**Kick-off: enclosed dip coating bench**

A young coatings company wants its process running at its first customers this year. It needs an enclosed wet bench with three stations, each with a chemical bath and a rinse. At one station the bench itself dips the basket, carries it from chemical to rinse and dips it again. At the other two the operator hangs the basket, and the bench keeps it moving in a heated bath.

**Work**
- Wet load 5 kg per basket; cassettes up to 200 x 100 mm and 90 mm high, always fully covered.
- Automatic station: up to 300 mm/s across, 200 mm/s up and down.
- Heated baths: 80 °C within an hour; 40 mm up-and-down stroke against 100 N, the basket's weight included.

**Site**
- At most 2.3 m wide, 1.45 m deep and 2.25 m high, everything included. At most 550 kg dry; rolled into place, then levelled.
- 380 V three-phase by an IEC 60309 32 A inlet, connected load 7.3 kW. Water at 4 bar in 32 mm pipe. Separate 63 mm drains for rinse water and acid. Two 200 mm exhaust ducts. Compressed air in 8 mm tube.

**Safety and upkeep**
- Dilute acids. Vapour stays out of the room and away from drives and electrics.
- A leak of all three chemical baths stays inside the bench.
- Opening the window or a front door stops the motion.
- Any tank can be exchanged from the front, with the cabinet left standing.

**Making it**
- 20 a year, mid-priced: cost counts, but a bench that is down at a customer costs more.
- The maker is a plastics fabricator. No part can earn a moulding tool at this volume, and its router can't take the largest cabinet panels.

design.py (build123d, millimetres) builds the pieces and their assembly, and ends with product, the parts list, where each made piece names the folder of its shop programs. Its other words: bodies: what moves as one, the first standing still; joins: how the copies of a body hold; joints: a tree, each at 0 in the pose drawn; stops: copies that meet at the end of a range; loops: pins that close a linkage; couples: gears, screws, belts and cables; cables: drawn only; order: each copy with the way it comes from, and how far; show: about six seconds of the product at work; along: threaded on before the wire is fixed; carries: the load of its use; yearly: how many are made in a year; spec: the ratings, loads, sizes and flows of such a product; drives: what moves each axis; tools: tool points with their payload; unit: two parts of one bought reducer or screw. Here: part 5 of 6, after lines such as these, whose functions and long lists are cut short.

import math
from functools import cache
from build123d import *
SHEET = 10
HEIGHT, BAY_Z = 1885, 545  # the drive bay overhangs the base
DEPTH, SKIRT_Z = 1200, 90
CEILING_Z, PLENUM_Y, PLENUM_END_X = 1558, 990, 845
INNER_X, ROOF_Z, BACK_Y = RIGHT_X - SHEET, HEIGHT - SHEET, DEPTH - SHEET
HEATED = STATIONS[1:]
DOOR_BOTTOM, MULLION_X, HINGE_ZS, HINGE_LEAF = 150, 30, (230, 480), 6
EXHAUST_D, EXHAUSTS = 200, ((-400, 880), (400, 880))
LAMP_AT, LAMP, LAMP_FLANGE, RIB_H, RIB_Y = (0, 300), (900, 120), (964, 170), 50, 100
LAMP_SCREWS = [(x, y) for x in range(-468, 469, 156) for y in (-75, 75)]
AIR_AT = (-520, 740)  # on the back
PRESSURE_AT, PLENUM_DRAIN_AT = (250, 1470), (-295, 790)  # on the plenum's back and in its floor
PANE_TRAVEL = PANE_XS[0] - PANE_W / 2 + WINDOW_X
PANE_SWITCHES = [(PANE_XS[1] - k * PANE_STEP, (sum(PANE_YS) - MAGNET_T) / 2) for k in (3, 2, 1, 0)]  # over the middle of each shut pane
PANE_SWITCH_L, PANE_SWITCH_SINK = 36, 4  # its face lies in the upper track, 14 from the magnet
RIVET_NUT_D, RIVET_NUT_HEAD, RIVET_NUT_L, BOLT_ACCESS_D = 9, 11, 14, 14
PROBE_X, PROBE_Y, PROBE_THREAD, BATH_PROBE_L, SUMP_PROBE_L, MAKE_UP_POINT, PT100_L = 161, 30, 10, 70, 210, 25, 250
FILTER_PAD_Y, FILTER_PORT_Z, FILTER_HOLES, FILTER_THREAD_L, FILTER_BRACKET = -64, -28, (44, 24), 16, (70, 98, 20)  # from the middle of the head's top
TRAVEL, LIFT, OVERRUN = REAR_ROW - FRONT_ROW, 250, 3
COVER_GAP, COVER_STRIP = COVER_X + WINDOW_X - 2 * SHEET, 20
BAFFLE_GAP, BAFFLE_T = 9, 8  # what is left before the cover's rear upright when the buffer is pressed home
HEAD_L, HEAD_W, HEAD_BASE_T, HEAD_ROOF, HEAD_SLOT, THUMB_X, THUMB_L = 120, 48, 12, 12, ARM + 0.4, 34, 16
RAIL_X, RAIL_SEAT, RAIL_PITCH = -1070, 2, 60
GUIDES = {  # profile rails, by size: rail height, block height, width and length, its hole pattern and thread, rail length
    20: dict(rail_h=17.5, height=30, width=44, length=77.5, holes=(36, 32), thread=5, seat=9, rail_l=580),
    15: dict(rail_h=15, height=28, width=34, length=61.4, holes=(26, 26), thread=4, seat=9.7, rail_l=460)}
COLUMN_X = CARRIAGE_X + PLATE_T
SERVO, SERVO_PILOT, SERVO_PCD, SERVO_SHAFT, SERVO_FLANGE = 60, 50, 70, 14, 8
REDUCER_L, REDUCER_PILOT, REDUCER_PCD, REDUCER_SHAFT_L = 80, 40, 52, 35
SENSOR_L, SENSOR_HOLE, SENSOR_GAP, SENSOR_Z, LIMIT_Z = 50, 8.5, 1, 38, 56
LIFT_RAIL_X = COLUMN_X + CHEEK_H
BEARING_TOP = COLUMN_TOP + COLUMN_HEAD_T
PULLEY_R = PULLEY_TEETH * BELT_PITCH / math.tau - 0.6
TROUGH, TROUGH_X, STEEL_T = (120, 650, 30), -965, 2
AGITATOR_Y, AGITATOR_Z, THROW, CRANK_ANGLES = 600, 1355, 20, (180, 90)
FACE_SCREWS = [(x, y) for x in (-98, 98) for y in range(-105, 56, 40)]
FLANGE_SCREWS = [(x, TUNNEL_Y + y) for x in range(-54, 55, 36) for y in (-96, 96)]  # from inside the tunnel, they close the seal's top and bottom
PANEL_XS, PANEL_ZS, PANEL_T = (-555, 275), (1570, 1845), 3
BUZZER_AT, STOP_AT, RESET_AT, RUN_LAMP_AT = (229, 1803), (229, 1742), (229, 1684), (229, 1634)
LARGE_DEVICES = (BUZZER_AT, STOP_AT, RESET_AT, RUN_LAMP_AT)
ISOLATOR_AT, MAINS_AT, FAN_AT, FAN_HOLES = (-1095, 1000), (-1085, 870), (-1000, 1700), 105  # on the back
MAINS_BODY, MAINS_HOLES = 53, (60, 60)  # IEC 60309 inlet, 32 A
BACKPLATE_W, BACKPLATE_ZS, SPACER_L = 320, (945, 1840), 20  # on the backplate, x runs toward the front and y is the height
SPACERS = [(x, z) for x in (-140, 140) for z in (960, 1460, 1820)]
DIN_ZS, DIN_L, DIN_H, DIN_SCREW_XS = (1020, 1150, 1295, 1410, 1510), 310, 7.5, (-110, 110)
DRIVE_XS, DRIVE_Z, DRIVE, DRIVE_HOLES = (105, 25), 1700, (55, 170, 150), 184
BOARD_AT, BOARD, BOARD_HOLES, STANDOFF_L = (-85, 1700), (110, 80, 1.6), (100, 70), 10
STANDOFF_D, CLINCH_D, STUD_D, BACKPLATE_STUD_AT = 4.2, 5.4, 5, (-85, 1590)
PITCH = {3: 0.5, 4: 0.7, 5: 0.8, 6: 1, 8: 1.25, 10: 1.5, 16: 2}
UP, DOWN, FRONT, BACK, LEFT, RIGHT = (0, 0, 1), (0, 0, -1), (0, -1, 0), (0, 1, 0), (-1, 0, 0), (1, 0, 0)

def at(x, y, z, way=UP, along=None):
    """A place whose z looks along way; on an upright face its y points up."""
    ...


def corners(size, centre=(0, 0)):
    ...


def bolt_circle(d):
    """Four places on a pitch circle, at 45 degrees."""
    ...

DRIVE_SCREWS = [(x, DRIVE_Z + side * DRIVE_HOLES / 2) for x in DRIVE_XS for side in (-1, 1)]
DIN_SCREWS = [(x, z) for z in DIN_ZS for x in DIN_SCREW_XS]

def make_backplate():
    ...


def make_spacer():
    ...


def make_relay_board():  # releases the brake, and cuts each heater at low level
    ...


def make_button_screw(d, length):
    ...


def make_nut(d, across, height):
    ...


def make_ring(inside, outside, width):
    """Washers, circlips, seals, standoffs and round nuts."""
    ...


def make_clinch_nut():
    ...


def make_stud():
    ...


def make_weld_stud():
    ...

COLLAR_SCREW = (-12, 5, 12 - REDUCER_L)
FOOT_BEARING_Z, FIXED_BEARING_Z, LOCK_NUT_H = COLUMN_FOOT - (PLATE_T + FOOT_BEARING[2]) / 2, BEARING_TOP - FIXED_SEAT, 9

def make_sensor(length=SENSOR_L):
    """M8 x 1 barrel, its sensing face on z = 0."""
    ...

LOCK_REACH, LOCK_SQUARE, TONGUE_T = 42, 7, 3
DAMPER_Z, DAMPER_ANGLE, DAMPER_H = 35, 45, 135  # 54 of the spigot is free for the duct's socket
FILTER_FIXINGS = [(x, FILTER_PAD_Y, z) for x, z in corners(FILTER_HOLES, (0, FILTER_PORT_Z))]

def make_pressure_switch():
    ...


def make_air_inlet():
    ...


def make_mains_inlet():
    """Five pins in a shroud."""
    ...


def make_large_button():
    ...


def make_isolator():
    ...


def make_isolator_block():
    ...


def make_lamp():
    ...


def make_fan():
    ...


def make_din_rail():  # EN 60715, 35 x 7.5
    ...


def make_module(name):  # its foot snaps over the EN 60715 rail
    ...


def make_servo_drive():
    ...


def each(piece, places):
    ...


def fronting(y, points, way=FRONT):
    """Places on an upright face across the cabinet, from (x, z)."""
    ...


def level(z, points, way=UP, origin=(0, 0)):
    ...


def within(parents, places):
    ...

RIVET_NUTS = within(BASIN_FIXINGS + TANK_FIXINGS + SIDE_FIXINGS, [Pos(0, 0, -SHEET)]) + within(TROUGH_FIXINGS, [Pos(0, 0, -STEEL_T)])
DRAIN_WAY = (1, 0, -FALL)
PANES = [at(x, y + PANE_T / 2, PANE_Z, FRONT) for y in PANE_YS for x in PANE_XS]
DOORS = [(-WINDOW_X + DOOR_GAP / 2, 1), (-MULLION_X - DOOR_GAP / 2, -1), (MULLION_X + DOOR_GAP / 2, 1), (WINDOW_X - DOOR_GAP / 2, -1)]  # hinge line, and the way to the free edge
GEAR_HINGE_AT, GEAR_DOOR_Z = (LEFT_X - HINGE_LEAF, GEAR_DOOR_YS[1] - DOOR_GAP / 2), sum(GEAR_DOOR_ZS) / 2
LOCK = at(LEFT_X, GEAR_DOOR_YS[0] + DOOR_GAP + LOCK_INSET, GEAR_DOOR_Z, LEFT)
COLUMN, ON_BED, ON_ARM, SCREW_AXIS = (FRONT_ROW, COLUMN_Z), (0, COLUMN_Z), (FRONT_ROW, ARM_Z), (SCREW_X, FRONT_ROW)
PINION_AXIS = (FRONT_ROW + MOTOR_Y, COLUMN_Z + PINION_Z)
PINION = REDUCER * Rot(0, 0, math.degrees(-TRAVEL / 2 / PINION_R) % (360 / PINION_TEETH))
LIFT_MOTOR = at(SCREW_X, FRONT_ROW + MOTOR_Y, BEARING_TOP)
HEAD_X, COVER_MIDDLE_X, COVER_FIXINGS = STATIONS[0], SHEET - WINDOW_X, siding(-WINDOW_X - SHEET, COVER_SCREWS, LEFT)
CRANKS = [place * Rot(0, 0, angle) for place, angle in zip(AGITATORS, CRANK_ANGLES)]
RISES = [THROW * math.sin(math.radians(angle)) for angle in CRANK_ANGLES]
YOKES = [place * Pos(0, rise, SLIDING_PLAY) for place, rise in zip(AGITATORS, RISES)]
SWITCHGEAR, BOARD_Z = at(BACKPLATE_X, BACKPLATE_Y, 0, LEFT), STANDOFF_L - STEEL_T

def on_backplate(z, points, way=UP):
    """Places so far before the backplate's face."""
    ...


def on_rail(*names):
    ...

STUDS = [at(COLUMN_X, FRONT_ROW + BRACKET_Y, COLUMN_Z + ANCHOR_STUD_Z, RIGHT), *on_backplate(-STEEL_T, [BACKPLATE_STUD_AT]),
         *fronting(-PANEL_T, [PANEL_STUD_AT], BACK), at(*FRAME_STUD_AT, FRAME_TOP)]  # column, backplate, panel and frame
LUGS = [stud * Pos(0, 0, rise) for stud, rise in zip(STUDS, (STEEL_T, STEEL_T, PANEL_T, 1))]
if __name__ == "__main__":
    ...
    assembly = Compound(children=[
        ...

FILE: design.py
        *each(make_large_button(), fronting(-PANEL_T, [RUN_LAMP_AT])),  # Run lamp
        *each(make_ring(22, 30, 6), fronting(0, LARGE_DEVICES, BACK) + [LOCK * at(0, 0, -SHEET, DOWN)]),  # Large ring nut
        # Electrics
        *each(make_spacer(), on_backplate(-STEEL_T - SPACER_L, SPACERS)),  # Spacer
        SWITCHGEAR * Pos(0, 0, -STEEL_T) * make_backplate(),  # Backplate-1
        *each(make_button_screw(6, 16), on_backplate(0, SPACERS)),  # Backplate screw
        *each(make_din_rail(), on_backplate(0, [(0, z) for z in DIN_ZS])),  # DIN rail
        *each(make_clinch_nut(), on_backplate(-STEEL_T, DIN_SCREWS + DRIVE_SCREWS, DOWN)),  # Backplate nut
        *each(make_button_screw(4, 6), on_backplate(1, DIN_SCREWS)),  # DIN rail screw
        *each(make_module("panel"), on_rail("panel")),  # Terminal strip
        *each(make_module("field"), on_rail("field")),  # Field terminals
        *each(make_module("earth"), on_rail("earth")),  # Earth terminals
        *each(make_module("fuses"), on_rail("fuses")),  # Fuse terminals
        *each(make_module("io"), on_rail("io")),  # IO module
        *each(make_module("valves"), on_rail("valves")),  # Output module
        *each(make_module("plc"), on_rail("plc")),  # PLC
        *each(make_module("safety"), on_rail("safety")),  # Safety relay
        *each(make_module("supply"), on_rail("supply")),  # Power supply
        *each(make_module("relays"), on_rail("relays")),  # Motor relays
        *each(make_module("ssr 1"), on_rail("ssr 1", "ssr 2")),  # Heater relay
        *each(make_module("contactor 1"), on_rail("contactor 1", "contactor 2")),  # Contactor
        *each(make_module("branches"), on_rail("branches")),  # Branch breakers
        *each(make_module("main"), on_rail("main")),  # Main breaker
        *each(make_servo_drive(), on_backplate(0, [(x, DRIVE_Z) for x in DRIVE_XS])),  # Servo drive
        *each(make_button_screw(4, 8), on_backplate(4, DRIVE_SCREWS)),  # Drive screw
        *each(make_ring(3, STANDOFF_D, STANDOFF_L), on_backplate(-STEEL_T, corners(BOARD_HOLES, BOARD_AT))),  # Standoff
        *each(make_relay_board(), on_backplate(BOARD_Z, [BOARD_AT])),  # Relay board
        *each(make_button_screw(3, 6), on_backplate(BOARD_Z + BOARD[2], corners(BOARD_HOLES, BOARD_AT))),  # Board screw
        at(*LAMP_AT, CEILING_Z + SHEET) * make_lamp(),  # Lamp-1
        *each(make_button_screw(4, 12), level(CEILING_Z + SHEET + 4, LAMP_SCREWS, UP, LAMP_AT)),  # Lamp screw
        *each(make_sensor(PANE_SWITCH_L), level(CEILING_Z - PANE_SWITCH_SINK, PANE_SWITCHES, DOWN)),  # Pane switch
        *each(make_nut(8, 13, 4), level(CEILING_Z + SHEET, PANE_SWITCHES)),  # Pane switch nut
        *each(make_fan(), fronting(BACK_Y, [FAN_AT])),  # Fan
        *each(make_button_screw(4, 20), fronting(DEPTH, corners((FAN_HOLES, FAN_HOLES), FAN_AT), BACK)),  # Fan screw
        *each(make_pressure_switch(), fronting(PLENUM_Y + SHEET, [PRESSURE_AT], BACK)),  # Pressure switch
        *each(make_isolator(), fronting(DEPTH, [ISOLATOR_AT], BACK)),  # Isolator
        *each(make_isolator_block(), fronting(BACK_Y, [ISOLATOR_AT])),  # Isolator block
        *each(make_mains_inlet(), fronting(DEPTH, [MAINS_AT], BACK)),  # Mains inlet
        *each(make_button_screw(5, 16), fronting(DEPTH + 5, corners(MAINS_HOLES, MAINS_AT), BACK)),  # Inlet screw
        *each(make_air_inlet(), fronting(DEPTH, [AIR_AT], BACK)),  # Air inlet
        *each(make_stud(), STUDS[:3]),  # Earth stud
        STUDS[3] * make_weld_stud(),  # Frame stud-1
        *each(make_ring(5.3, 10, 1), LUGS),  # Earth lug
        *each(make_nut(5, 8, 4.7), within(LUGS, [Pos(0, 0, 1)])),  # Earth nut
    ])


# ======== Pieces

WHITE, NATURAL, GREY, BLACK = "#e9edf2 plastic", "#c9c39b plastic", "#8795a0 plastic", "black plastic"
FRAME_PAINT, ANODISED, STAINLESS = "light grey paint", "aluminium", "stainless steel"


def made(material, finish, *names, folder=None):
    return {name: {"folder": folder or name.lower().replace(" ", "_"), "material": material, "finish": finish} for name in names}


def standard(designation, *names):
    return {name: {"bought": designation} for name in names}


def wetted(designation, *names):
    return {name: {"bought": designation, "material": "stainless steel 316", "finish": STAINLESS} for name in names}


def unit(designation, finish, material, grams, threads=()):
    return {"bought": designation, "finish": finish, "material": material, "grams": grams, **({"threads": list(threads)} if threads else {})}


def tapped(d, points, z0, z1, pitch=None):
    return [{"male": False, "d": d, "pitch": pitch or PITCH[d], "from": [x, y, z0], "to": [x, y, z1]} for x, y in points]


def threaded(d, z0, z1, pitch=None):
    return [{"male": True, "d": d, "pitch": pitch or PITCH[d], "from": [0, 0, z0], "to": [0, 0, z1]}]


def block_threads(size):
    return tapped(GUIDES[size]["thread"], corners(GUIDES[size]["holes"]), GUIDES[size]["height"], GUIDES[size]["height"] - GUIDES[size]["thread"] - 1)


def cross_thread(d, start, end, pitch=None):
    return {"male": False, "d": d, "pitch": pitch or PITCH[d], "from": list(start), "to": list(end)}


def pulley_thread(shaft):
    return [cross_thread(4, (PULLEY_R, 0, 10), (shaft / 2, 0, 10))]


def small_device(designation, finish):
    return unit(designation, finish, "PC", 12, threaded(16, 0, -15, 1))


def large_device(designation, finish, grams=45):
    return unit(designation, finish, "PC", grams, threaded(22, 0, -22, 1.5))


def sensor(designation, length=SENSOR_L):
    return unit(designation, "nickel", "brass", 15, threaded(8, 0, 6 - length, 1))


TRAVEL_SERVO = "AC servo motor 400 W 220 V 1.27 N m 3000 rpm with 17 bit absolute encoder"
LIFT_SERVO = TRAVEL_SERVO + " and spring-applied 24 V brake"
PLANETARY, BALL_SCREW = "planetary reducer PLE060 10:1", "ball screw SFU1610 with nut, machined ends"
GEARMOTOR, ANGULAR = "coaxial geared induction motor 25 W 220 V 50:1, 80 mm flange, with capacitor and thermal protector", "angular-contact ball bearing 7001"
HINGE, CATCH, DAMPER = "PP butt hinge 60 x 56, weld-on", "PP-encased magnetic catch, 40 N, with door interlock reed switch 24 V, weld-on", "PP butterfly damper DN200 with locking handle"
HMI, CONTROLLER = "touch screen 10.4 inch 24 V 12 W with mounting clip", "temperature controller 48 x 48, 24 V, with mounting clip"
INDUCTIVE, ISOLATOR = "inductive proximity sensor M8 x 1, 24 V, 2 mm on all metals", "rotary mains isolator switch 400 V 32 A"
CHAIN_UNIT, LOCK_UNIT = "energy chain 9 x 98 inside, radius 60, with separators and end brackets", "quarter-turn cabinet lock M22 for a square key, with friction seal"
LARGE_VALVE = "air-operated diaphragm valve DN25, PP fusion sockets with unions, normally closed"

PIECES = {
    # The shell encloses mains parts, and is of flame-retardant sheet
    **made("PP V0", WHITE, "Front", "Upper back", "Lower back", "Right side", "Bay side", "Base side", "Bay floor", "Roof", "Hatch", "Filter hatch", "Roof hatch", "Bay hatch", "Door",
           "Left wall", "Base partition", "Rear wall", "Plenum back", "Plenum end", "Plenum floor", "Deck", "Deck plate", "Ceiling", "Ceiling rib", "Loom bracket", "Spacer",
           "Tunnel", "Tunnel flange", "Plinth", "Plinth leg", "Gear floor", "Gear wall", "Gear door", "Door stop"),
    **made("PP", WHITE, "Slot plate", "Cover upright", "Cover sill", "Tongue plug", "Lower track", "Upper track", "Jamb", "Baffle", "Pinion guard",
           "Long gutter", "End gutter", "Basin floor", "Long curb", "End curb", "High saddle", "Saddle", "Drain anchor", "Filter bracket",
           "Vessel floor", "Tank flange", "Sump flange", "Sump", "Sump floor", "Floor grid", "Grid post", "Probe bridge", "Probe boss",
           "Drain stub", "Inlet stub", "Return stub", "Overflow pipe", "Standpipe", "Riser", "Drop pipe", "Nipple", "Base vent", "Rinse drain", "Acid drain", "Water manifold",
           "Water inlet", "Spray bar", "Drain plug", "Water plug", "Spray plug"),
    **made("PP", "#d3dbdc plastic", "Slot cover"),
    **made("PP", "#f7f6ee plastic", "Head cover", "Head base", "Hook plate", "Hook", "Basket rod", "Rod peg", "Hanger", "Tray side", "Tray end", "Tray bar",
           "Agitator plate", "Yoke", "Cradle back", "Cradle"),
    **made("HDPE", "white plastic", "Eccentric", "Stem guide", "Yoke strip", "Wear pad"),
    **made("PP", GREY, "Rinse vessel", folder="vessel"), **made("PP", WHITE, "White vessel", folder="vessel"),
    **made("PP", WHITE, "White hot vessel", folder="hot_vessel"), **made("PP", NATURAL, "Natural vessel", folder="hot_vessel"),
    **made("PP", GREY, "Rinse collar"), **made("PP", WHITE, "White collar", folder="bath_collar"),
    **made("PP", WHITE, "White hot collar", folder="hot_collar"), **made("PP", NATURAL, "Natural collar", folder="hot_collar"),
    **made("PP", WHITE, "White bath rim", folder="bath_rim"), **made("PP", NATURAL, "Natural bath rim", folder="bath_rim"),
    **made("PVC", "clear", "Pane", "Pane catch"),
    **made("mild steel S235", FRAME_PAINT, "Long rail", "End rail", "Cross rail", "Post", "Bearer", "Rear bearer", "Robot bracket", "Robot post", "Foot plate"),
    **made("mild steel S235", FRAME_PAINT, "Front rail", folder="long_rail"),
    **made("aluminium 6061-T6", ANODISED, "Travel bed", "Travel carriage", "Stop block", "Cheek", "Column head", "Column foot", "Bearing cap", "Motor plate",
           "Nut block", "Lift carriage", "Agitator housing"),
    **made("steel C45", "blackened steel", "Rack", "Pinion"),
    **made("mild steel S235", "zinc steel", "Travel dog"),
    **made("galvanised steel DX51D", "zinc steel", "Cable trough", "Cable anchor", "Backplate"),
    **made("stainless steel 316", "#2f353a paint", "Arm", "Arm flange"),
    **made("stainless steel 316", STAINLESS, "Agitator shaft"),
    **made("aluminium 5052-H32", "black paint", "Control panel"),
    **made("PA12", "dark grey plastic", "Belt guard", "Cable clamp"),
    **made("FR4", "green", "Relay board"),

    # Set screws, and the screws in metal on the column, the arm and the agitators, go in with medium thread locker
    **standard("ISO4762 M4x12", "Lift block screw"), **standard("ISO4762 M4x20", "Lift rail screw", "Clamp screw", "Bearing cap screw"),
    **standard("ISO4762 M5x16", "Lift motor screw", "Collar screw"), **standard("ISO4762 M5x25", "Dog screw", "Pinion guard screw"), **standard("ISO4762 M5x65", "Gearmotor screw"),
    **standard("ISO4762 M5x20", "Travel rail screw", "Travel block screw", "Reducer screw", "Travel motor screw", "Motor plate screw", "Ball nut screw"),
    **standard("ISO4762 M6x20", "Cheek screw", "Nut block screw"), **standard("ISO4762 M6x25", "Column head screw", "Column foot screw"), **standard("ISO4762 M6x30", "Rack screw", "Stop screw"),
    **standard("ISO4762 M8x12", "Castor screw"), **standard("ISO4762 M8x16", "Bed bolt"), **standard("ISO4762 M8x25", "Arm bolt"),
    **standard("ISO7380 M3x6", "Board screw"), **standard("ISO7380 M4x6", "DIN rail screw"), **standard("ISO7380 M4x8", "Drive screw", "Lock screw"), **standard("ISO7380 M4x12", "Panel screw", "Lamp screw"),
    **standard("ISO7380 M5x10", "Guard screw"), **standard("ISO7380 M5x12", "Anchor screw"), **standard("ISO7380 M6x16", "Backplate screw", "Trough screw"),
    **wetted("ISO4762 M5x25", "Housing screw"), **wetted("ISO4762 M5x35", "Eccentric screw"), **wetted("ISO4762 M6x20", "Plinth screw"), **wetted("ISO4762 M6x35", "Filter screw"),
    **wetted("ISO7380 M4x20", "Fan screw"), **wetted("ISO7380 M5x16", "Inlet screw", "Entry screw"), **wetted("ISO7380 M5x20", "Guide screw", "Hatch screw", "Bay hatch screw"),
    **wetted("ISO7380 M5x22", "Cover screw"), **wetted("ISO7380 M5x30", "Agitator plate screw", "Tunnel flange screw"), **wetted("ISO7380 M5x35", "Strip screw"),
    **wetted("ISO7380 M6x25", "Basin screw", "Tank screw", "Side screw", "Hanger screw"),
    **standard("ISO4026 M4x6", "Pinion screw"), **standard("ISO4026 M4x10", "Motor pulley screw"), **standard("ISO4026 M4x12", "Screw pulley screw"), **standard("ISO4026 M5x5", "Shaft screw"),
    **standard("ISO7089 M5", "Motor plate washer"), **standard("ISO4032 M5", "Earth nut"), **standard("CLINCH M4", "Clamp nut", "Backplate nut"), **standard("MAGNET 8x3", "Pane magnet"),
    "Earth stud": {"bought": "STUD M5x12", "finish": "black paint"},  # its flush head is painted over with the panel
    "Probe gland": {"bought": "GLAND M12", "material": "PP", "finish": WHITE},
    **standard("ISO4035 M8x1", "Travel sensor nut", "Lift sensor nut", "Top sensor nut", "Pane switch nut"), **standard("ISO4032 M16", "Foot nut"),
    **standard("ISO2338 6x20", "Cheek dowel", "Arm dowel"), **standard("STANDOFF M3x10", "Standoff"),
    **standard("BEARING 6000", "Foot bearing inner", "Foot bearing outer"), **standard("BEARING 6002", "Shaft bearing inner", "Shaft bearing outer"),

    **{name: unit("thick washer DIN 7349, 6.4 x 17 x 3", STAINLESS, "stainless steel 316", 4.6) for name in ("Basin washer", "Tank washer", "Side washer", "Filter washer")},
    "Cover washer": unit("thick washer DIN 7349, 5.3 x 15 x 2", STAINLESS, "stainless steel 316", 2.4),
    "Sealing washer": unit("PTFE sealing washer 5 x 9 x 1", "white plastic", "PTFE", 0.1), "Tunnel seal": unit("O-ring 235 x 4, FKM", "black rubber", "rubber FKM", 17),
    "Rivet nut": unit("countersunk rivet nut M6, 9 x 14", STAINLESS, "stainless steel 316", 4, tapped(6, [(0, 0)], -5, -RIVET_NUT_L)),
    "Frame stud": unit("weld stud M5 x 10", "copper", "mild steel S235", 2, threaded(5, 1, 10)),
    "Fixed bearing inner": unit(ANGULAR, "steel", "bearing steel", 7), "Fixed bearing outer": unit(ANGULAR, "steel", "bearing steel", 14),
    "Foot circlip": unit("circlip DIN 471 10 x 1", "blackened steel", "spring steel", 0.4), "Shaft circlip": unit("circlip DIN 471 15 x 1", "blackened steel", "spring steel", 0.7),
    "Lip seal": unit("rotary shaft lip seal 15 x 26 x 7, FKM", "black rubber", "rubber FKM", 4),
    "Key": unit("parallel key DIN 6885 A 5 x 5 x 25", "steel", "steel C45", 5),
    "Lock nut": unit("ball screw lock nut M12 x 1, self-locking", "blackened steel", "steel", 12, tapped(12, [(0, 0)], 0, LOCK_NUT_H, 1)),
    "Travel rail": unit("linear guide rail HGR20 x 580", "steel", "steel", 1280), "Lift rail": unit("linear guide rail HGR15 x 460", "steel", "steel", 670),
    "Travel block": unit("linear guide ball carriage HGH20CA", "steel", "steel", 300, block_threads(20)),
    "Lift block": unit("linear guide ball carriage HGH15CA", "steel", "steel", 180, block_threads(15)),
    "Travel motor": unit(TRAVEL_SERVO, "black paint", "aluminium", 1240), "Travel rotor": unit(TRAVEL_SERVO, "steel", "steel", 110),
    "Lift motor": unit(LIFT_SERVO, "black paint", "aluminium", 1720), "Lift rotor": unit(LIFT_SERVO, "steel", "steel", 110),
    "Reducer": unit(PLANETARY, "aluminium", "aluminium", 750, tapped(5, bolt_circle(REDUCER_PCD), 0, -14) + tapped(5, bolt_circle(SERVO_PCD), -REDUCER_L, 15 - REDUCER_L)),
    "Reducer input": unit(PLANETARY, "steel", "steel", 120, [cross_thread(5, (COLLAR_SCREW[0], -1, COLLAR_SCREW[2]), (COLLAR_SCREW[0], -13, COLLAR_SCREW[2]))]),
    "Reducer output": unit(PLANETARY, "steel", "steel", 200),
    "Ball screw": unit(BALL_SCREW, "steel", "steel", 780, threaded(12, LOCK_NUT_H + 2, -2, 1)), "Ball nut": unit(BALL_SCREW, "steel", "steel", 220),
    "Screw pulley": unit("timing pulley HTD 5M, 24 teeth, bore 10", "aluminium", "aluminium", 55, pulley_thread(10)),
    "Motor pulley": unit("timing pulley HTD 5M, 24 teeth, bore 14, without flanges", "aluminium", "aluminium", 50, pulley_thread(SERVO_SHAFT)),
    "Belt": unit("timing belt HTD 350-5M-15", "black rubber", "rubber", 20),
    "Travel buffer": unit("urethane buffer 20 x 25, M6 stud", "#d98a1f rubber", "rubber", 14, threaded(6, 0, -12)),
    "Lift buffer": unit("urethane buffer 20 x 25, M6 stud", "#d98a1f rubber", "rubber", 14, threaded(6, 0, -12)),
    "Travel sensor": sensor(INDUCTIVE), "Lift sensor": sensor(INDUCTIVE), "Top sensor": sensor(INDUCTIVE),
    "Pane switch": sensor("magnetic proximity switch M8 x 1, 24 V, 1 mT", PANE_SWITCH_L),
    "Chain run": unit(CHAIN_UNIT, BLACK, "PA6", 160), "Chain bend": unit(CHAIN_UNIT, BLACK, "PA6", 100),
    "Gearmotor": unit(GEARMOTOR, "grey paint", "aluminium", 2100), "Gearmotor shaft": unit(GEARMOTOR, "steel", "steel", 38),
    "Arm plug": unit("ribbed tube insert 30 x 30 x 2", BLACK, "HDPE", 6),
    **{name: unit("PP thumb screw M6 x 16", finish, "PP", 4, threaded(6, 0, -THUMB_L)) for name, finish in (("Thumb screw", BLACK), ("Grid screw", WHITE))},

    "Tube cap": unit("ribbed tube insert 40 x 40 x 3", BLACK, "HDPE", 11),
    "Levelling foot": unit("levelling foot M16 x 100, pad 70", STAINLESS, "stainless steel 304", 450, threaded(16, 32, 130)),
    "Castor": unit("low heavy-duty swivel castor, 62 x 32 mm nylon wheel, 85 mm high, 350 kg", "zinc steel", "steel", 800),
    "Earth lug": unit("toothed ring terminal M5 for the earth wire", "tin", "copper", 0.6),
    "Fixed leaf": unit(HINGE, WHITE, "PP", 12), "Door leaf": unit(HINGE, WHITE, "PP", 9),
    "Door catch": unit(CATCH, WHITE, "PP", 30), "Door strike": unit(CATCH, WHITE, "PP", 5),
    "Lock body": unit(LOCK_UNIT, BLACK, "PA6", 12, threaded(22, 0, -19, 1.5)), "Lock tongue": unit(LOCK_UNIT, STAINLESS, "stainless steel 304", 22),
    "Lock plug": unit(LOCK_UNIT, STAINLESS, "stainless steel 304", 14, tapped(4, [(0, 0)], 0.2 - 2 * SHEET - TONGUE_T, 12 - 2 * SHEET - TONGUE_T)),
    "Cable entry": unit("membrane cable entry plate, 60 grommets with strain relief, IP65", "grey plastic", "PA6", 130),
    "Damper collar": unit(DAMPER, WHITE, "PP", 330), "Damper blade": unit(DAMPER, WHITE, "PP", 130),
    "Drain valve": unit(LARGE_VALVE, NATURAL, "PP", 750), "Main valve": unit(LARGE_VALVE, NATURAL, "PP", 750),
    "Basin valve": unit("PP angle ball valve, fusion socket 32, hose spigot 32", WHITE, "PP", 110), "Union": unit("PP union, fusion sockets 25, FKM O-ring", WHITE, "PP", 40),
    "Bellows": unit("PTFE bellows DN25 on PP spigots 32, 10 mm sideways", WHITE, "PP", 140),
    "Branch saddle": unit("PP fusion branch saddle 32 x 20, PN10", WHITE, "PP", 18),
    "Hose header": unit("PP header, socket 20, compression nuts for four hoses 10", WHITE, "PP", 40),
    "Inlet valve": unit("air-operated diaphragm valve DN15, PP fusion sockets with unions, normally closed, with stroke limiter", NATURAL, "PP", 260),
    "Check valve": unit("PP check valve, spigot 20, compression nut for hose 16", WHITE, "PP", 20),
    "Inlet coupling": unit("PP coupling, socket 20, compression nut for hose 16", WHITE, "PP", 18),
    "Suction valve": unit("PP ball valve with unions, socket 25, compression nut for hose 20", WHITE, "PP", 150),
    "Return valve": unit("PP ball valve with unions and check, socket 20, compression nut for hose 16", WHITE, "PP", 110),
    "Elbow": unit("PP elbow, socket 16, compression nut for hose 10", WHITE, "PP", 10), "Y branch": unit("PP Y branch, spigot 20, compression nuts for two hoses 10", WHITE, "PP", 16),
    "Pump": unit("magnetic-drive pump 220 V 65 W 30 l/min, with drain cock", "dark grey paint", "PP", 3600),
    "Heater": unit("in-line fluoropolymer heater 220 V 3000 W with flow switch, thermostat, thermal fuse and drain cock", WHITE, "PTFE", 2800),
    "Filter": unit("in-line filter housing with ring nut, 10 inch cartridge, vent cock, and drain cock with quick coupling", NATURAL, "PP", 1900,
                   [cross_thread(6, (x, y, z), (x, y + FILTER_THREAD_L, z)) for x, y, z in FILTER_FIXINGS]),
    "Pilot island": unit("solenoid valve island, 16 x 3/2, 24 V 1 W each, 6 bar", "grey plastic", "aluminium", 1300),
    "Level probe": unit("optical level switch, PFA, 24 V", WHITE, "PTFE", 20, threaded(PROBE_THREAD, 0, -SHEET)),
    "Sump probe": unit(f"level switch with two switch points, at its tip and {MAKE_UP_POINT} above it, PFA, 24 V", WHITE, "PTFE", 40, threaded(PROBE_THREAD, 0, -SHEET)),
    "Temperature probe": unit("PT100 probe, PFA-coated", WHITE, "PTFE", 30, threaded(PROBE_THREAD, 0, -SHEET)),
    "Leak sensor": unit("leak sensor 24 V, PP case, weld-on", "grey plastic", "PP", 25),
    "Pressure switch": unit("exhaust pressure switch 20 to 200 Pa, 24 V", "grey plastic", "PC", 120, threaded(12, 0, -SHEET, 1.75)),
    "Mains inlet": unit("mains inlet plug IEC 60309, 400 V 32 A, three phases, neutral and earth", "#b5202a plastic", "PA6", 210),
    "Air inlet": unit("push-in bulkhead gland for 8 mm air tube, M16", "nickel", "brass", 25, threaded(16, 0, -SHEET)),

    "Touch screen": unit(HMI, "#3a3d3c plastic", "ABS", 1170), "Display": unit(HMI, "#3f9bff plastic", "PET", 85), "Screen clip": unit(HMI, BLACK, "ABS", 55),
    "Temperature controller": unit(CONTROLLER, "#55595a plastic", "PC", 120), "Readout": unit(CONTROLLER, "#7a1420 plastic", "PC", 2), "Controller clip": unit(CONTROLLER, "white plastic", "PC", 8),
    "Red button": small_device("lit push button 16 mm 24 V, red", "#9c1c28 plastic"), "Green button": small_device("lit push button 16 mm 24 V, green", "#2a6e50 plastic"),
    "White button": small_device("lit push button 16 mm 24 V, white", "#a9aa9a plastic"), "Selector": small_device("selector switch 16 mm 24 V", "#303436 plastic"),
    "Buzzer": large_device("flashing buzzer 22 mm 24 V", "#9c1c28 plastic"), "Stop button": large_device("emergency stop button 22 mm, two channels", "#c8152d plastic", 70),
    "Reset button": large_device("push button 22 mm 24 V", "#b08c8c plastic"), "Run lamp": large_device("pilot lamp 22 mm 24 V 0.5 W, green", "#35e06a plastic"),
    "Isolator": large_device(ISOLATOR, "#c8152d plastic", 80), "Isolator block": unit(ISOLATOR, "grey plastic", "PA6", 220, tapped(22, [(0, 0)], 0, 14, 1.5)),
    "Small ring nut": unit("ring nut M16 x 1", BLACK, "PA6", 1, tapped(16, [(0, 0)], 0, 4, 1)), "Large ring nut": unit("ring nut M22 x 1.5", BLACK, "PA6", 2, tapped(22, [(0, 0)], 0, 6, 1.5)),
    "DIN rail": unit("DIN rail 35 x 7.5", "zinc steel", "steel", 105),
    "Terminal strip": unit("DIN rail terminal blocks, 40 ways of four levels", "grey plastic", "PA6", 800),
    "Field terminals": unit("DIN rail terminal blocks, 30 ways of four levels", "grey plastic", "PA6", 550),
    "Earth terminals": unit("DIN rail earth terminal blocks, 12 ways, bridged", "#b7c81e plastic", "PA6", 250),
    "Fuse terminals": unit("DIN rail fuse terminals 24 V, 8 x 2 A, common feed", "#4b5258 plastic", "PA6", 150),
    "PLC": unit("PLC 24 V with two pulse axes, 16 inputs and 16 outputs", "#4b5258 plastic", "ABS", 450),
    "IO module": unit("PLC expansion 24 V, 32 inputs, 32 outputs, PT100 input", "#4b5258 plastic", "ABS", 450),
    "Output module": unit("PLC expansion 24 V, 16 outputs with a load supply of their own", "#4b5258 plastic", "ABS", 150),
    "Safety relay": unit("two-channel safety relay 24 V, eight inputs, two groups of contacts", "yellow plastic", "PA6", 450),
    "Power supply": unit("power supply 220 V to 24 V 10 A", "aluminium", "aluminium", 1000),
    "Motor relays": unit("relay module, 4 x 220 V 6 A", "#3566a8 plastic", "PA6", 280), "Heater relay": unit("solid-state relay 220 V 25 A on heat sink", BLACK, "aluminium", 380),
    "Contactor": unit("contactor 400 V 25 A, 24 V coil, with mirror contact", "#d8d8d0 plastic", "PA6", 480), "Branch breakers": unit("circuit breakers 220 V, 2 x 16 A and 6 x 6 A, on a three-phase busbar", "white plastic", "PA6", 920),
    "Main breaker": unit("circuit breaker 400 V 25 A with 30 mA residual-current trip, type B, four poles", "white plastic", "PA6", 450),
    "Servo drive": unit("servo drive 220 V 400 W, 2.8 A, 8.4 A peak, safe torque off", "#30343a plastic", "aluminium", 1000),
    "Lamp": unit("sealed LED lamp 220 V 36 W with flange gasket", "white plastic", "PC", 1900), "Fan": unit("fan 120 mm 24 V 4 W", BLACK, "PBT", 160, tapped(4, corners((FAN_HOLES, FAN_HOLES)), 0, 25)),
}


# ======== Bodies, joins and joints

def n(name, *numbers):
    """Copies of a piece: n("Post", 6) the first six, n("Post", 3, 4) the third to the fourth."""
    first, last = (1, *numbers) if len(numbers) == 1 else numbers
    return [f"{name}-{k}" for k in range(first, last + 1)]


def one(*names, k=1):
    return [f"{name}-{k}" for name in names]


def joined(how, these, those):
    """Pair by pair; where one list is shorter, each of its copies takes several of the other."""
    count = max(len(these), len(those))
    return [[these[k * len(these) // count], those[k * len(those) // count], how] for k in range(count)]


def welded(first, *others):
    return [[first, other, "weld"] for other in others]


VESSELS = n("Rinse vessel", 3) + one("White vessel", "White hot vessel", "Natural vessel")
COLLARS = n("Rinse collar", 3) + one("White collar", "White hot collar", "Natural collar")
FLANGES = n("Tank flange", 4) + n("Sump flange", 2)
OVERFLOWS = n("Overflow pipe", 4) + n("Standpipe", 2)
SADDLES, DROPS, GUTTERS = one("High saddle", "Drain anchor", "Saddle"), n("Drop pipe", 3) + n("Bellows", 3), n("Long gutter", 2) + n("End gutter", 2)
RIVET_NUT_SEATS = (["End rail-1"] * 2 + ["End rail-2"] * 2 + ["Bearer-1"] * 6 + n("End rail", 2, 3) * 3 + ["End rail-1"] * 3 + n("Robot bracket", 3, 4))
BASKET = [*one("Basket rod"), *n("Rod peg", 2), *n("Hanger", 2), *n("Hanger screw", 2), *n("Tray side", 2), *n("Tray end", 2), *n("Tray bar", 2)]

RAIL_ROWS = [n("Contactor", 2) + one("Branch breakers", "Main breaker"), n("Heater relay", 2) + one("Motor relays", "Fuse terminals", "Power supply"),
             one("PLC", "IO module", "Output module", "Safety relay"), one("Terminal strip"), one("Field terminals", "Earth terminals")]

BODIES = {
    "cabinet": one("Long rail"),
    "column": [*one("Travel carriage", "Travel dog", "Reducer", "Travel motor", "Cable anchor", "Column head", "Column foot", "Bearing cap", "Foot bearing outer",
                    "Motor plate", "Lift motor", "Belt", "Belt guard", "Pinion guard", "Chain bend", "Earth stud", "Earth lug", "Earth nut"), *n("Pinion guard screw", 2),
               *n("Cable clamp", 3, 4), *n("Clamp screw", 3, 4), *n("Clamp nut", 3, 4), *n("Motor plate washer", 4), *n("Guard screw", 2), *n("Travel block", 4), *n("Travel block screw", 16), *n("Dog screw", 2), *n("Reducer screw", 4),
               *n("Travel motor screw", 4), *n("Anchor screw", 2), *n("Cheek", 2), *n("Cheek dowel", 4), *n("Cheek screw", 8), *n("Lift rail", 2), *n("Lift rail screw", 16),
               *n("Column head screw", 4), *n("Column foot screw", 4), *n("Lift buffer", 2), *n("Lift sensor", 4), *n("Lift sensor nut", 8), *n("Fixed bearing outer", 2),
               *n("Bearing cap screw", 4), *n("Motor plate screw", 4), *n("Lift motor screw", 4)],
    "pinion": one("Reducer output", "Key", "Pinion", "Pinion screw"),
    "travel rotor": one("Travel rotor", "Reducer input", "Collar screw"),
    "arm": [*one("Lift carriage", "Nut block", "Ball nut", "Arm flange", "Arm", "Arm plug", "Head cover", "Head base", "Hook plate"), *n("Lift block", 4),
            *n("Lift block screw", 16), *n("Nut block screw", 4), *n("Ball nut screw", 4), *n("Arm dowel", 2), *n("Arm bolt", 4), *n("Hook", 2), *n("Thumb screw", 2), *BASKET],
    "baffle": one("Baffle"),
    "lift screw": one("Ball screw", "Foot bearing inner", "Foot circlip", "Lock nut", "Screw pulley", "Screw pulley screw") + n("Fixed bearing inner", 2),
    "lift rotor": one("Lift rotor", "Motor pulley", "Motor pulley screw"),
    **{f"eccentric {k}": one("Gearmotor shaft", "Agitator shaft", "Shaft screw", "Shaft circlip", "Eccentric", "Eccentric screw", k=k) + n("Shaft bearing inner", 2 * k - 1, 2 * k) for k in (1, 2)},
    **{f"yoke {k}": one("Yoke", "Cradle back", "Cradle", k=k) for k in (1, 2)},
    **{f"pane {k}": one("Pane", "Pane magnet", "Pane catch", k=k) for k in (1, 2, 3, 4)},
    **{f"door {k}": one("Door", "Door strike", k=k) + n("Door leaf", 2 * k - 1, 2 * k) for k in (1, 2, 3, 4)},
    **{f"damper {k}": one("Damper blade", k=k) for k in (1, 2)},
    "gear door": one("Gear door", "Lock body") + n("Door leaf", 9, 11) + ["Large ring nut-5"],
    "gear lock": one("Lock plug", "Lock tongue", "Lock screw"),
}

JOINS = [
    # Frame: MIG welds
    *welded("Long rail-1", *n("End rail", 2), *n("Cross rail", 2), *n("Post", 3), *n("Foot plate", 3)),
    *welded("Long rail-2", *n("End rail", 2), *n("Cross rail", 2), *n("Post", 4, 6), *n("Foot plate", 4, 6)),
    *welded("Front rail-1", *n("Post", 3), "End rail-3", "Cross rail-4"), *welded("Long rail-3", *n("Post", 4, 6), "End rail-3", "Cross rail-4"),
    *welded("Cross rail-3", "Post-1", "Post-4", *n("Robot bracket", 2)), *welded("Cross rail-4", *one("Bearer", "Rear bearer"), *n("Robot bracket", 3, 4)),
    *welded("End rail-3", *one("Bearer", "Rear bearer")),
    *welded("Robot post-1", "Robot bracket-1", "Robot bracket-3"), *welded("Robot post-2", "Robot bracket-2", "Robot bracket-4"),
    *joined("press", n("Tube cap", 4), ["Front rail-1", "Long rail-3", *n("Robot post", 2)]),
    ["Frame stud-1", "Long rail-3", "weld"], *joined("crimp", n("Rivet nut", len(RIVET_NUTS)), RIVET_NUT_SEATS),  # rivet nuts are upset behind the wall
    # Basin, pipework and tanks: hot-gas welds and socket fusion
    *welded("Basin floor-1", *n("Long curb", 2), *n("End curb", 2), *SADDLES, *n("Plinth leg", 6), "Leak sensor-1", "Drain stub-7"), *welded("Drain stub-7", "Basin valve-1"),
    *[join for curb in n("Long curb", 2) for join in welded(curb, *n("End curb", 2))], *joined("weld", n("Plinth", 3), n("Plinth leg", 6)),
    *welded("Drain anchor-1", *one("Rinse drain", "Acid drain")), *welded("Saddle-1", "Water manifold-1"),  # each pipe is fast at one place, and slides at the others
    *welded("Rinse drain-1", "Drain plug-1", *DROPS[:3], *n("Riser", 3)), *welded("Acid drain-1", "Drain plug-2", *DROPS[3:], *n("Riser", 4, 6), *n("Nipple", 5)),
    *joined("weld", n("Nipple", 5), ["Inlet coupling-10", *n("Hose header", 2), *n("Inlet coupling", 11, 12)]), *welded("Main valve-1", *one("Water manifold", "Water inlet")),
    *welded("Water manifold-1", "Water plug-1", *n("Branch saddle", 9)), *joined("weld", n("Branch saddle", 9), n("Inlet valve", 9)),
    *joined("weld", n("Inlet valve", 9), n("Check valve", 6) + n("Y branch", 3)),
    # A tank parts from the pipework at the union nuts of its drain valve and its overflow
    *joined("weld", DROPS, n("Drain valve", 6)), *joined("weld", n("Drain valve", 6), n("Drain stub", 6)),
    *joined("weld", n("Riser", 6), n("Union", 6)), *joined("weld", n("Union", 6), OVERFLOWS),
    *[join for others in (VESSELS, n("Drain stub", 6), n("Inlet stub", 6), n("Grid post", 6)) for join in joined("weld", n("Vessel floor", 6), others)],
    *[join for others in (VESSELS, COLLARS, OVERFLOWS) for join in joined("weld", FLANGES, others)],
    *[join for others in (n("Sump", 2), n("Probe boss", 4), n("Inlet stub", 7, 8)) for join in joined("weld", FLANGES[4:], others)],
    *joined("weld", n("Sump floor", 2), n("Sump", 2)), *joined("weld", n("Sump floor", 2), n("Return stub", 2)), *joined("weld", n("Return stub", 2), n("Suction valve", 2)),
    *joined("weld", n("Inlet stub", 11), n("Inlet coupling", 4) + n("Return valve", 2) + n("Inlet coupling", 5, 9)),
    *[join for others in (COLLARS[:3], n("Spray plug", 6), n("Elbow", 6)) for join in joined("weld", n("Spray bar", 6), others)],
    *welded("Probe bridge-1", "White vessel-1"),
    # Shell: hot-gas welds; the halves of the back are butt-fused
    *welded("Left wall-1", *one("Deck", "Rear wall", "Plenum back", "Plenum floor", "Ceiling", "Front", "Roof", "Upper back", "Lower back", "Base partition", "Gear floor", "Gear wall"),
            *n("Spacer", 6)),
    *welded("Base partition-1", *one("End curb", "Front", "Lower back")), *welded("Gear floor-1", *one("Gear wall", "Bay side", "Lower back")), *welded("Gear wall-1", *one("Bay side", "Roof")),
    *[join for plate in one("Slot cover", "Slot plate") for join in welded(plate, *n("Cover upright", 2), *one("Cover sill", "Tongue plug"))],
    *welded("Rear wall-1", *one("Plenum floor", "Deck", "Ceiling"), *n("Tunnel", 2)), *welded("Plenum back-1", *n("Tunnel", 2)), *joined("weld", n("Tunnel", 2), n("Tunnel flange", 2)),
    *welded("Plenum floor-1", *one("Plenum back", "Lower back"), "Inlet stub-9", *n("Base vent", 2), *n("Loom bracket", 2), *n("Filter bracket", 2)),
    *welded("Plenum end-1", *one("Plenum floor", "Rear wall", "Plenum back", "Roof")),
    *welded("Deck-1", *GUTTERS), *[join for end in GUTTERS[2:] for join in welded(end, *GUTTERS[:2])], *joined("weld", GUTTERS[2:], n("Inlet stub", 10, 11)),
    *welded("Deck plate-1", *one("White bath rim", "Natural bath rim")), *joined("rests", one("Deck plate"), COLLARS + GUTTERS),
    *welded("Ceiling-1", "Upper track-1", *n("Ceiling rib", 2)), *welded("Lower track-1", "Deck-1", "Jamb-1"), *welded("Upper track-1", "Jamb-1"),
    *welded("Right side-1", *one("Deck", "Rear wall", "Plenum back", "Plenum floor", "Ceiling", "Front", "Upper back", "Lower back", "Roof")),  # to the plenum's floor in the rear bay only
    *welded("Bay side-1", *one("Bay floor", "Front", "Upper back", "Lower back", "Roof", "Door stop"), *n("Fixed leaf", 9, 11)), *welded("Base side-1", *one("Bay floor", "Front", "Lower back")),
    *welded("Front-1", "Roof-1", "Deck-1", "Ceiling-1"), *welded("Upper back-1", "Lower back-1", "Roof-1"), *welded("Roof-1", *one("Rear wall", "Plenum back"), *n("Damper collar", 2)),
    *welded("Front-1", *n("Fixed leaf", 8), *n("Door catch", 4)), *joined("weld", n("Door", 4), n("Door leaf", 8)), *joined("weld", n("Door", 4), n("Door strike", 4)),
    *welded("Gear door-1", *n("Door leaf", 9, 11)),
    *joined("glue", n("Pane magnet", 4), n("Pane", 4)), *joined("glue", n("Pane catch", 4), n("Pane", 4)),  # epoxy, and PVC cement
    # Drives, arm, head and basket
    *joined("press", n("Cheek dowel", 4), one("Travel carriage")), *joined("press", n("Arm dowel", 2), one("Lift carriage")),
    ["Travel rotor-1", "Reducer input-1", "clamp"], ["Foot bearing inner-1", "Ball screw-1", "press"], ["Foot circlip-1", "Ball screw-1", "snap"],
    ["Arm-1", "Arm flange-1", "weld"], ["Arm plug-1", "Arm-1", "press"],
    *joined("press", n("Clamp nut", 4), one("Cable trough", "Cable anchor")),
    *welded("Head base-1", "Head cover-1", "Hook plate-1", *n("Hook", 2)), *welded("Hook plate-1", *n("Hook", 2)),
    *welded("Basket rod-1", *n("Rod peg", 2), *n("Hanger", 2)),
    *joined("rests", one("Basket rod"), n("Hook", 2)),  # the basket is lifted out by hand
    *[join for k in (1, 2) for join in welded(f"Tray end-{k}", f"Hanger-{k}", *n("Tray side", 2), *n("Tray bar", 2))],
    # Agitators
    *joined("weld", n("Cradle back", 2), n("Yoke", 2)), *joined("weld", n("Cradle back", 2), n("Cradle", 2)),
    *joined("press", n("Lip seal", 2), n("Agitator plate", 2)), *joined("press", n("Shaft bearing inner", 4), n("Agitator shaft", 2)), *joined("snap", n("Shaft circlip", 2), n("Agitator shaft", 2)),
    # Electrics
    ["Screen clip-1", "Touch screen-1", "clamp"], *joined("clamp", n("Controller clip", 2), n("Temperature controller", 2)),
    *[[module, f"DIN rail-{k}", "snap"] for k, modules in enumerate(RAIL_ROWS, 1) for module in modules],
    *joined("press", n("Standoff", 4) + n("Backplate nut", len(DIN_SCREWS + DRIVE_SCREWS)), one("Backplate")),
    *joined("press", n("Earth stud", 3), one("Cable anchor", "Backplate", "Control panel")),
]


def hinge(name, carrier, point, axis, **more):
    return {"name": name, "type": "hinge", "on": carrier, "moves": name, "at": list(point), "axis": list(axis), **more}


def slide(name, carrier, moves, point, axis, low, high, **more):
    return {"name": name, "type": "slide", "on": carrier, "moves": moves, "at": list(point), "axis": list(axis), "range": [low, high], **more}


BAFFLE_FLOAT = (COVER_GAP - BAFFLE_T) / 2

JOINTS = [
    slide("travel", "cabinet", "column", (RAIL_X, *COLUMN), BACK, -OVERRUN, TRAVEL + OVERRUN),
    slide("lift", "column", "arm", (LIFT_RAIL_X, *ON_ARM), UP, -LIFT - OVERRUN, OVERRUN),
    slide("baffle", "arm", "baffle", (COVER_MIDDLE_X + COVER_GAP / 2, *ON_ARM), RIGHT, -BAFFLE_FLOAT, BAFFLE_FLOAT),
    hinge("pinion", "column", (COLUMN_X, *PINION_AXIS), LEFT), hinge("travel rotor", "column", (COLUMN_X + REDUCER_L, *PINION_AXIS), LEFT),
    hinge("lift screw", "column", (*SCREW_AXIS, BEARING_TOP), UP), hinge("lift rotor", "column", LIFT_MOTOR.position, UP),
    *[hinge(f"eccentric {k}", "cabinet", (x, AGITATOR_Y, AGITATOR_Z), FRONT) for k, x in enumerate(HEATED, 1)],
    *[slide(f"yoke {k}", "cabinet", f"yoke {k}", YOKES[k - 1].position, UP, -THROW - rise, THROW - rise) for k, rise in enumerate(RISES, 1)],
    *[slide(f"pane {k}", "cabinet", f"pane {k}", pane.position, RIGHT, -PANE_TRAVEL, 0, lifts_off=True, after={f"pane {j}": -PANE_TRAVEL for j in ahead})
      for k, (pane, ahead) in enumerate(zip(PANES, ((3,), (3, 4, 1), (), (3,))), 1)],
    hinge("gear door", "cabinet", (*GEAR_HINGE_AT, GEAR_DOOR_Z), DOWN, range=[0, 180], after={"gear lock": 90}, holds_by=one("Lock tongue", "Door stop")),
    hinge("gear lock", "gear door", LOCK.position, LEFT, holds_by=one("Lock body", "Lock plug")),
    *[hinge(f"door {k}", "cabinet", (x, -HINGE_LEAF, HINGE_ZS[0]), (0, 0, -side), range=[0, 180], holds_by=one("Door catch", "Door strike", k=k)) for k, (x, side) in enumerate(DOORS, 1)],
    *[hinge(f"damper {k}", "cabinet", (x, y, HEIGHT + DAMPER_Z), LEFT, range=[-DAMPER_ANGLE, 90 - DAMPER_ANGLE], holds_by=one("Damper collar", "Damper blade", k=k))
      for k, (x, y) in enumerate(EXHAUSTS, 1)],
]

STOPS = [
    *[{"joint": "travel", "at": end, "between": ["Travel dog-1", f"Travel buffer-{k}"]} for k, end in enumerate((-OVERRUN, TRAVEL + OVERRUN), 1)],
    *[{"joint": "lift", "at": end, "between": ["Lift carriage-1", f"Lift buffer-{k}"]} for k, end in enumerate((-LIFT - OVERRUN, OVERRUN), 1)],
    *[{"joint": "baffle", "at": side * BAFFLE_FLOAT, "between": one("Baffle", plate)} for side, plate in ((-1, "Slot plate"), (1, "Slot cover"))],
    *[{"joint": f"pane {k}", "at": end, "between": [f"Pane-{k}", other]} for left in (1, 3) for k, end, other in (
        (left, -PANE_TRAVEL, "Left wall-1"), (left, 0, f"Pane-{left + 1}"), (left + 1, -PANE_TRAVEL, f"Pane-{left}"), (left + 1, 0, "Jamb-1"))],
    *[{"joint": f"door {k}", "at": 0, "between": one("Door strike", "Door catch", k=k)} for k in (1, 2, 3, 4)],
    *[{"joint": f"door {k}", "at": 180, "between": one("Door leaf", "Fixed leaf", k=2 * k)} for k in (1, 2, 3, 4)],
    {"joint": "gear door", "at": 0, "between": one("Gear door", "Door stop")}, {"joint": "gear door", "at": 180, "between": one("Door leaf", "Fixed leaf", k=9)},
    *[{"joint": f"damper {k}", "at": end, "between": one("Damper blade", "Damper collar", k=k)} for k in (1, 2) for end in (-DAMPER_ANGLE, 90 - DAMPER_ANGLE)],
]


# ======== Order of assembly

def put(way, travel, *copies):
    return {"put": [copy for item in copies for copy in ([item] if isinstance(item, str) else item)], "from": list(way), "travel": travel}


def first(*copies):
    return {"put": list(copies)}


def group(name, way, travel, *steps):
    return [{"group": name, "steps": list(steps)}, put(way, travel, "@" + name)]


def along(path, copies):
    return {"put": copies, "path": path}


def carried_in(name, path, *steps):
    return [{"group": name, "steps": list(steps)}, along(path, ["@" + name])]


def tank_steps(k):
    """The vessel is welded to its floor inside and outside before anything stands in the way. The tank goes in, and out, by the window."""
    bars, hot = (2 * k - 1, 2 * k), k - 4
    under = [OVERFLOWS[k - 1]] + ([f"Inlet stub-{k + 2}", f"Inlet coupling-{k}", *one("Sump", "Sump floor", "Return stub", k=hot)] if hot > 0 else [])
    bosses = [put(UP, 30, n("Probe boss", 2 * hot - 1, 2 * hot))] if hot > 0 else []
    if k <= 3:
        fittings = [put(RIGHT, 480, n("Spray bar", *bars)), put(LEFT, 30, n("Spray plug", *bars)), put(RIGHT, 30, n("Elbow", *bars))]
    elif hot > 0:
        fittings = [put(UP, 300, f"Sump probe-{hot}", f"Temperature probe-{hot + 1}")]
    else:
        fittings = [put(LEFT, 30, n("Probe gland", 2)), put(UP, 80, "Probe bridge-1"), put(UP, 300, one("Level probe", "Temperature probe"))]
    path = [[0, 0, 30], [0, 32 if k <= 3 else -23, 0], [0, 0, 400], [0, -700, 0]]
    return carried_in(f"tank {k}", path, first(f"Vessel floor-{k}"), put(DOWN, 60, one("Drain stub", "Inlet stub", k=k)), *([] if hot > 0 else [put(DOWN, 30, f"Inlet coupling-{k}")]),
                      put(UP, 40, f"Grid post-{k}"), put(UP, 40, VESSELS[k - 1]), put(UP, 340, f"Floor grid-{k}"), put(UP, 340, f"Grid screw-{k}"),
                      *group(f"trough {k}", UP, 380, first(FLANGES[k - 1]), *[put(DOWN, 60, copy) for copy in under], *bosses), put(UP, 100, COLLARS[k - 1]), *fittings)


def agitator_steps(k):
    def some(name, each_has):
        return n(name, each_has * (k - 1) + 1, each_has * k)

    screw_way = tuple(round(v) for v in CRANKS[k - 1].x_axis.direction)
    rings = [put(FRONT, 80, one("Shaft bearing inner", "Shaft bearing outer", k=j)) for j in (2 * k - 1, 2 * k)]
    return [
        *group(f"agitator drive {k}", FRONT, 260, first(*one("Gearmotor", "Gearmotor shaft", k=k)), put(FRONT, 50, f"Agitator shaft-{k}"), put(screw_way, 30, f"Shaft screw-{k}"),
               put(FRONT, 120, f"Agitator housing-{k}"), put(BACK, 100, some("Gearmotor screw", 4)), *rings, put(FRONT, 50, f"Shaft circlip-{k}"),
               put(DOWN, 50, f"Top sensor-{k}"), put(DOWN, 40, f"Top sensor nut-{k}"),
               *group(f"agitator plate {k}", FRONT, 60, first(f"Agitator plate-{k}"), put(BACK, 20, one("Lip seal", "Tunnel seal", k=k))),
               put(FRONT, 30, some("Sealing washer", 4)), put(FRONT, 50, some("Housing screw", 4)), put(FRONT, 40, f"Eccentric-{k}"), put(screw_way, 60, f"Eccentric screw-{k}")),
        put(FRONT, 60, some("Agitator plate screw", len(FACE_SCREWS)), f"Wear pad-{k}"), put(BACK, 400, some("Tunnel flange screw", len(FLANGE_SCREWS))),
        *group(f"yoke with cradle {k}", FRONT, 60, first(f"Yoke-{k}"), put(FRONT, 30, f"Cradle back-{k}"), put(FRONT, 30, f"Cradle-{k}")),
        put(FRONT, 60, f"Stem guide-{k}", some("Yoke strip", 2)), put(FRONT, 60, some("Guide screw", 4), some("Strip screw", 4))]


KEY_WAY = tuple(PINION.x_axis.direction)

ORDER = [
    first("Long rail-1"), put(UP, 60, n("End rail", 2), n("Cross rail", 2)), put(BACK, 60, "Long rail-2"), put(DOWN, 30, n("Foot plate", 6)), put(UP, 60, n("Post", 6)),
    put(LEFT, 60, "Cross rail-3"), put(UP, 60, "Front rail-1", "Long rail-3"), put(UP, 60, "End rail-3", "Cross rail-4"), put(UP, 60, one("Bearer", "Rear bearer")),
    put(LEFT, 60, n("Robot bracket", 4)), put(LEFT, 60, n("Robot post", 2)), put(UP, 20, "Frame stud-1"),
    put(UP, 30, n("Rivet nut", 10), n("Rivet nut", 20, 21)), put(RIGHT, 30, n("Rivet nut", 11, 16)), put(LEFT, 30, n("Rivet nut", 17, 19)),
    put(DOWN, 40, n("Castor", 6)), put(DOWN, 40, n("Castor screw", 24)), put(DOWN, 40, n("Foot nut", 6)), put(DOWN, 140, n("Levelling foot", 6)),
    put(LEFT, 30, n("Tube cap", 2)), put(UP, 30, n("Tube cap", 3, 4)), put(UP, 20, "Earth lug-4"), put(UP, 20, "Earth nut-4"),
    along([[0, 0, -2], [0, -1250, 0]], one("Base partition")),
    *group("basin", RIGHT, 1850, first("Basin floor-1"), put(UP, 80, n("Long curb", 2)), put(UP, 80, n("End curb", 2)), put(UP, 80, SADDLES, n("Plinth leg", 6), "Leak sensor-1"),
           put(UP, 40, n("Plinth", 3)), put(DRAIN_WAY, 1700, one("Rinse drain", "Acid drain")), put(RIGHT, 1700, "Water manifold-1"), put(LEFT, 30, n("Drain plug", 2), "Water plug-1"),
           put(RIGHT, 30, "Main valve-1"), put(RIGHT, 30, "Water inlet-1"), put(UP, 60, DROPS, n("Riser", 6), n("Nipple", 4, 5)),
           put(UP, 60, n("Drain valve", 6), n("Union", 6), n("Inlet coupling", 11, 12)), put(BACK, 30, n("Nipple", 3)), put(BACK, 30, "Inlet coupling-10", n("Hose header", 2)),
           put(DOWN, 40, n("Branch saddle", 9)), put(DOWN, 40, n("Inlet valve", 9)), put(DOWN, 40, n("Y branch", 3), n("Check valve", 6)),
           put(UP, 400, n("Pump", 2), n("Heater", 2), "Pilot island-1"), put(UP, 400, n("Plinth screw", 20))),
    *[step for name in ("Basin washer", "Basin screw") for step in (along([[0, 0, 60], [-100, 0, 0]], n(name, 2)), put(UP, 60, n(name, 3, 4)))],
    put(DOWN, 30, "Drain stub-7"), put(DOWN, 30, "Basin valve-1"),

    *group("bed", RIGHT, 200, first("Travel bed-1"), put(RIGHT, 40, n("Travel rail", 2), "Rack-1", n("Stop block", 2)),
           put(RIGHT, 50, n("Travel rail screw", 20), n("Rack screw", 5), n("Stop screw", 4)), put(BACK, 30, "Travel buffer-1"), put(FRONT, 30, "Travel buffer-2"),
           put(LEFT, 40, n("Travel sensor", 5)), put(LEFT, 50, n("Travel sensor nut", 5)), put(RIGHT, 20, n("Travel sensor nut", 6, 10)),
           put(FRONT, 320, n("Travel block", 3, 4)), put(FRONT, 200, n("Travel block", 2))),
    put(LEFT, 70, n("Bed bolt", 6)),
    *group("trough", UP, 60, first("Cable trough-1"), put(DOWN, 20, n("Clamp nut", 2))), put(UP, 60, n("Trough screw", 2)),
    *group("carriage", RIGHT, 200, first("Travel carriage-1"), put(RIGHT, 30, n("Cheek dowel", 4)), put(RIGHT, 30, n("Cheek", 2)), put(LEFT, 30, n("Cheek screw", 8)),
           put(FRONT, 45, n("Lift sensor", 4)), put(FRONT, 30, n("Lift sensor nut", 4)), put(BACK, 20, n("Lift sensor nut", 5, 8)),
           *group("reducer", RIGHT, 120, first(*one("Reducer", "Reducer input", "Reducer output")), put(KEY_WAY, 30, "Key-1"), put(LEFT, 50, "Pinion-1"),
                  put([-v for v in KEY_WAY], 30, "Pinion screw-1")),
           put(LEFT, 60, n("Reducer screw", 4)), put(LEFT, 40, one("Travel dog", "Pinion guard")), put(RIGHT, 100, n("Dog screw", 2), n("Pinion guard screw", 2))),
    put(RIGHT, 120, n("Travel block screw", 16)),
    put(RIGHT, 60, one("Travel motor", "Travel rotor")), put(RIGHT, 140, n("Travel motor screw", 4)), put(UP, 60, "Collar screw-1"),
    put(RIGHT, 60, n("Lift rail", 2)), put(RIGHT, 60, n("Lift rail screw", 16)), put(UP, 240, "Lift block-1", "Lift block-3"), put(UP, 160, "Lift block-2", "Lift block-4"),
    *group("slide", RIGHT, 120, first(*one("Ball screw", "Ball nut")), put(UP, 240, "Nut block-1"), put(DOWN, 60, n("Ball nut screw", 4)),
           put(DOWN, 30, one("Foot bearing inner", "Foot bearing outer")), put(DOWN, 20, "Foot circlip-1"),
           put(RIGHT, 30, "Lift carriage-1"), put(RIGHT, 40, n("Nut block screw", 4), n("Arm dowel", 2))),
    put(RIGHT, 40, n("Lift block screw", 16)),
    put(DOWN, 40, "Column foot-1"), put(DOWN, 40, n("Column foot screw", 4)), put(UP, 30, "Lift buffer-1"),
    along([[0, 0, 5], [0, -700, 0]], one("Chain run", "Chain bend")), put(UP, 40, "Cable clamp-1"), put(UP, 40, "Cable clamp-2"), put(UP, 40, n("Clamp screw", 2)),
    *group("anchor", RIGHT, 120, first("Cable anchor-1"), put(UP, 20, n("Clamp nut", 3, 4)), put(LEFT, 20, "Earth stud-1"), put(RIGHT, 20, "Earth lug-1"), put(RIGHT, 20, "Earth nut-1")),
    put(RIGHT, 120, n("Anchor screw", 2)), put(DOWN, 20, "Cable clamp-3"), put(DOWN, 20, "Cable clamp-4"), put(DOWN, 30, n("Clamp screw", 3, 4)),
    *group("column head", UP, 100, first("Column head-1"), put(DOWN, 30, "Lift buffer-2")), put(UP, 60, n("Column head screw", 4)),
    *[put(UP, 70, one("Fixed bearing inner", "Fixed bearing outer", k=k)) for k in (1, 2)],
    put(UP, 50, "Bearing cap-1"), put(UP, 50, n("Bearing cap screw", 4)), put(UP, 50, "Lock nut-1"), put(UP, 40, "Screw pulley-1"), put(RIGHT, 40, "Screw pulley screw-1"),
    *group("lift drive", UP, 220, first("Motor plate-1"), put(DOWN, 50, one("Lift motor", "Lift rotor")), put(DOWN, 170, n("Lift motor screw", 4)),
           put(UP, 40, "Motor pulley-1"), put(RIGHT, 40, "Motor pulley screw-1")),
    put(UP, 50, n("Motor plate washer", 4)), put(UP, 50, n("Motor plate screw", 4)),
    {"put": ["Belt-1"], "in_place": "wound"},  # laid round the flanged pulley, then slid down over the plain one with the motor forward
    put(UP, 50, "Belt guard-1"), put(UP, 50, n("Guard screw", 2)),
    *group("welded arm", RIGHT, 60, first("Arm flange-1"), put(RIGHT, 30, "Arm-1")), put(RIGHT, 60, n("Arm bolt", 4)), put(RIGHT, 30, "Arm plug-1"),

    along([[0, 0, 100], [420, 0, 0]], one("Left wall")),
    put(LEFT, 40, n("Spacer", 6)), put(UP, 30, "Gear floor-1"), put(LEFT, 350, "Gear wall-1"),
    *group("plenum floor", UP, 450, first("Plenum floor-1"), put(UP, 30, n("Base vent", 2), n("Loom bracket", 2)), put(DOWN, 30, "Inlet stub-9", n("Filter bracket", 2)),
           put(DOWN, 30, "Inlet coupling-7"), put(BACK, 80, n("Filter", 2)), put(FRONT, 50, n("Filter washer", 8)), put(FRONT, 50, n("Filter screw", 8))),
    *[step for k, way in enumerate((BACK, LEFT, UP), 1) for step in (put(way, 30, f"Cable entry-{k}"), put(way, 30, n("Entry screw", 4 * k - 3, 4 * k)))],
    put(UP, 100, "Rear wall-1"), put(RIGHT, 60, "Plenum end-1"), put(UP, 100, "Plenum back-1"), put(BACK, 30, "Pressure switch-1"),
    *[step for k in (1, 2) for step in group(f"flanged tunnel {k}", FRONT, 400, first(f"Tunnel-{k}"), put(FRONT, 30, f"Tunnel flange-{k}"))],
    *group("deck with gutter", FRONT, 800, first("Deck-1"), put(DOWN, 40, GUTTERS[:2]), put(DOWN, 40, GUTTERS[2:]), put(DOWN, 30, n("Inlet stub", 10, 11))),
    along([[0, 0, -80], [0, -600, 0]], n("Inlet coupling", 8, 9)),
    *group("ceiling", FRONT, 800, first("Ceiling-1"), put(DOWN, 40, "Upper track-1"), put(UP, 30, n("Ceiling rib", 2))),
    put(UP, 60, "Lamp-1", n("Pane switch", 4)), put(UP, 60, n("Lamp screw", len(LAMP_SCREWS)), n("Pane switch nut", 4)),
    *group("roof", UP, 80, first("Roof-1"), *[put(UP, 40, one("Damper collar", "Damper blade", k=k)) for k in (1, 2)]),
    *group("front", FRONT, 60, first("Front-1"), put(BACK, 30, n("Door catch", 4))),
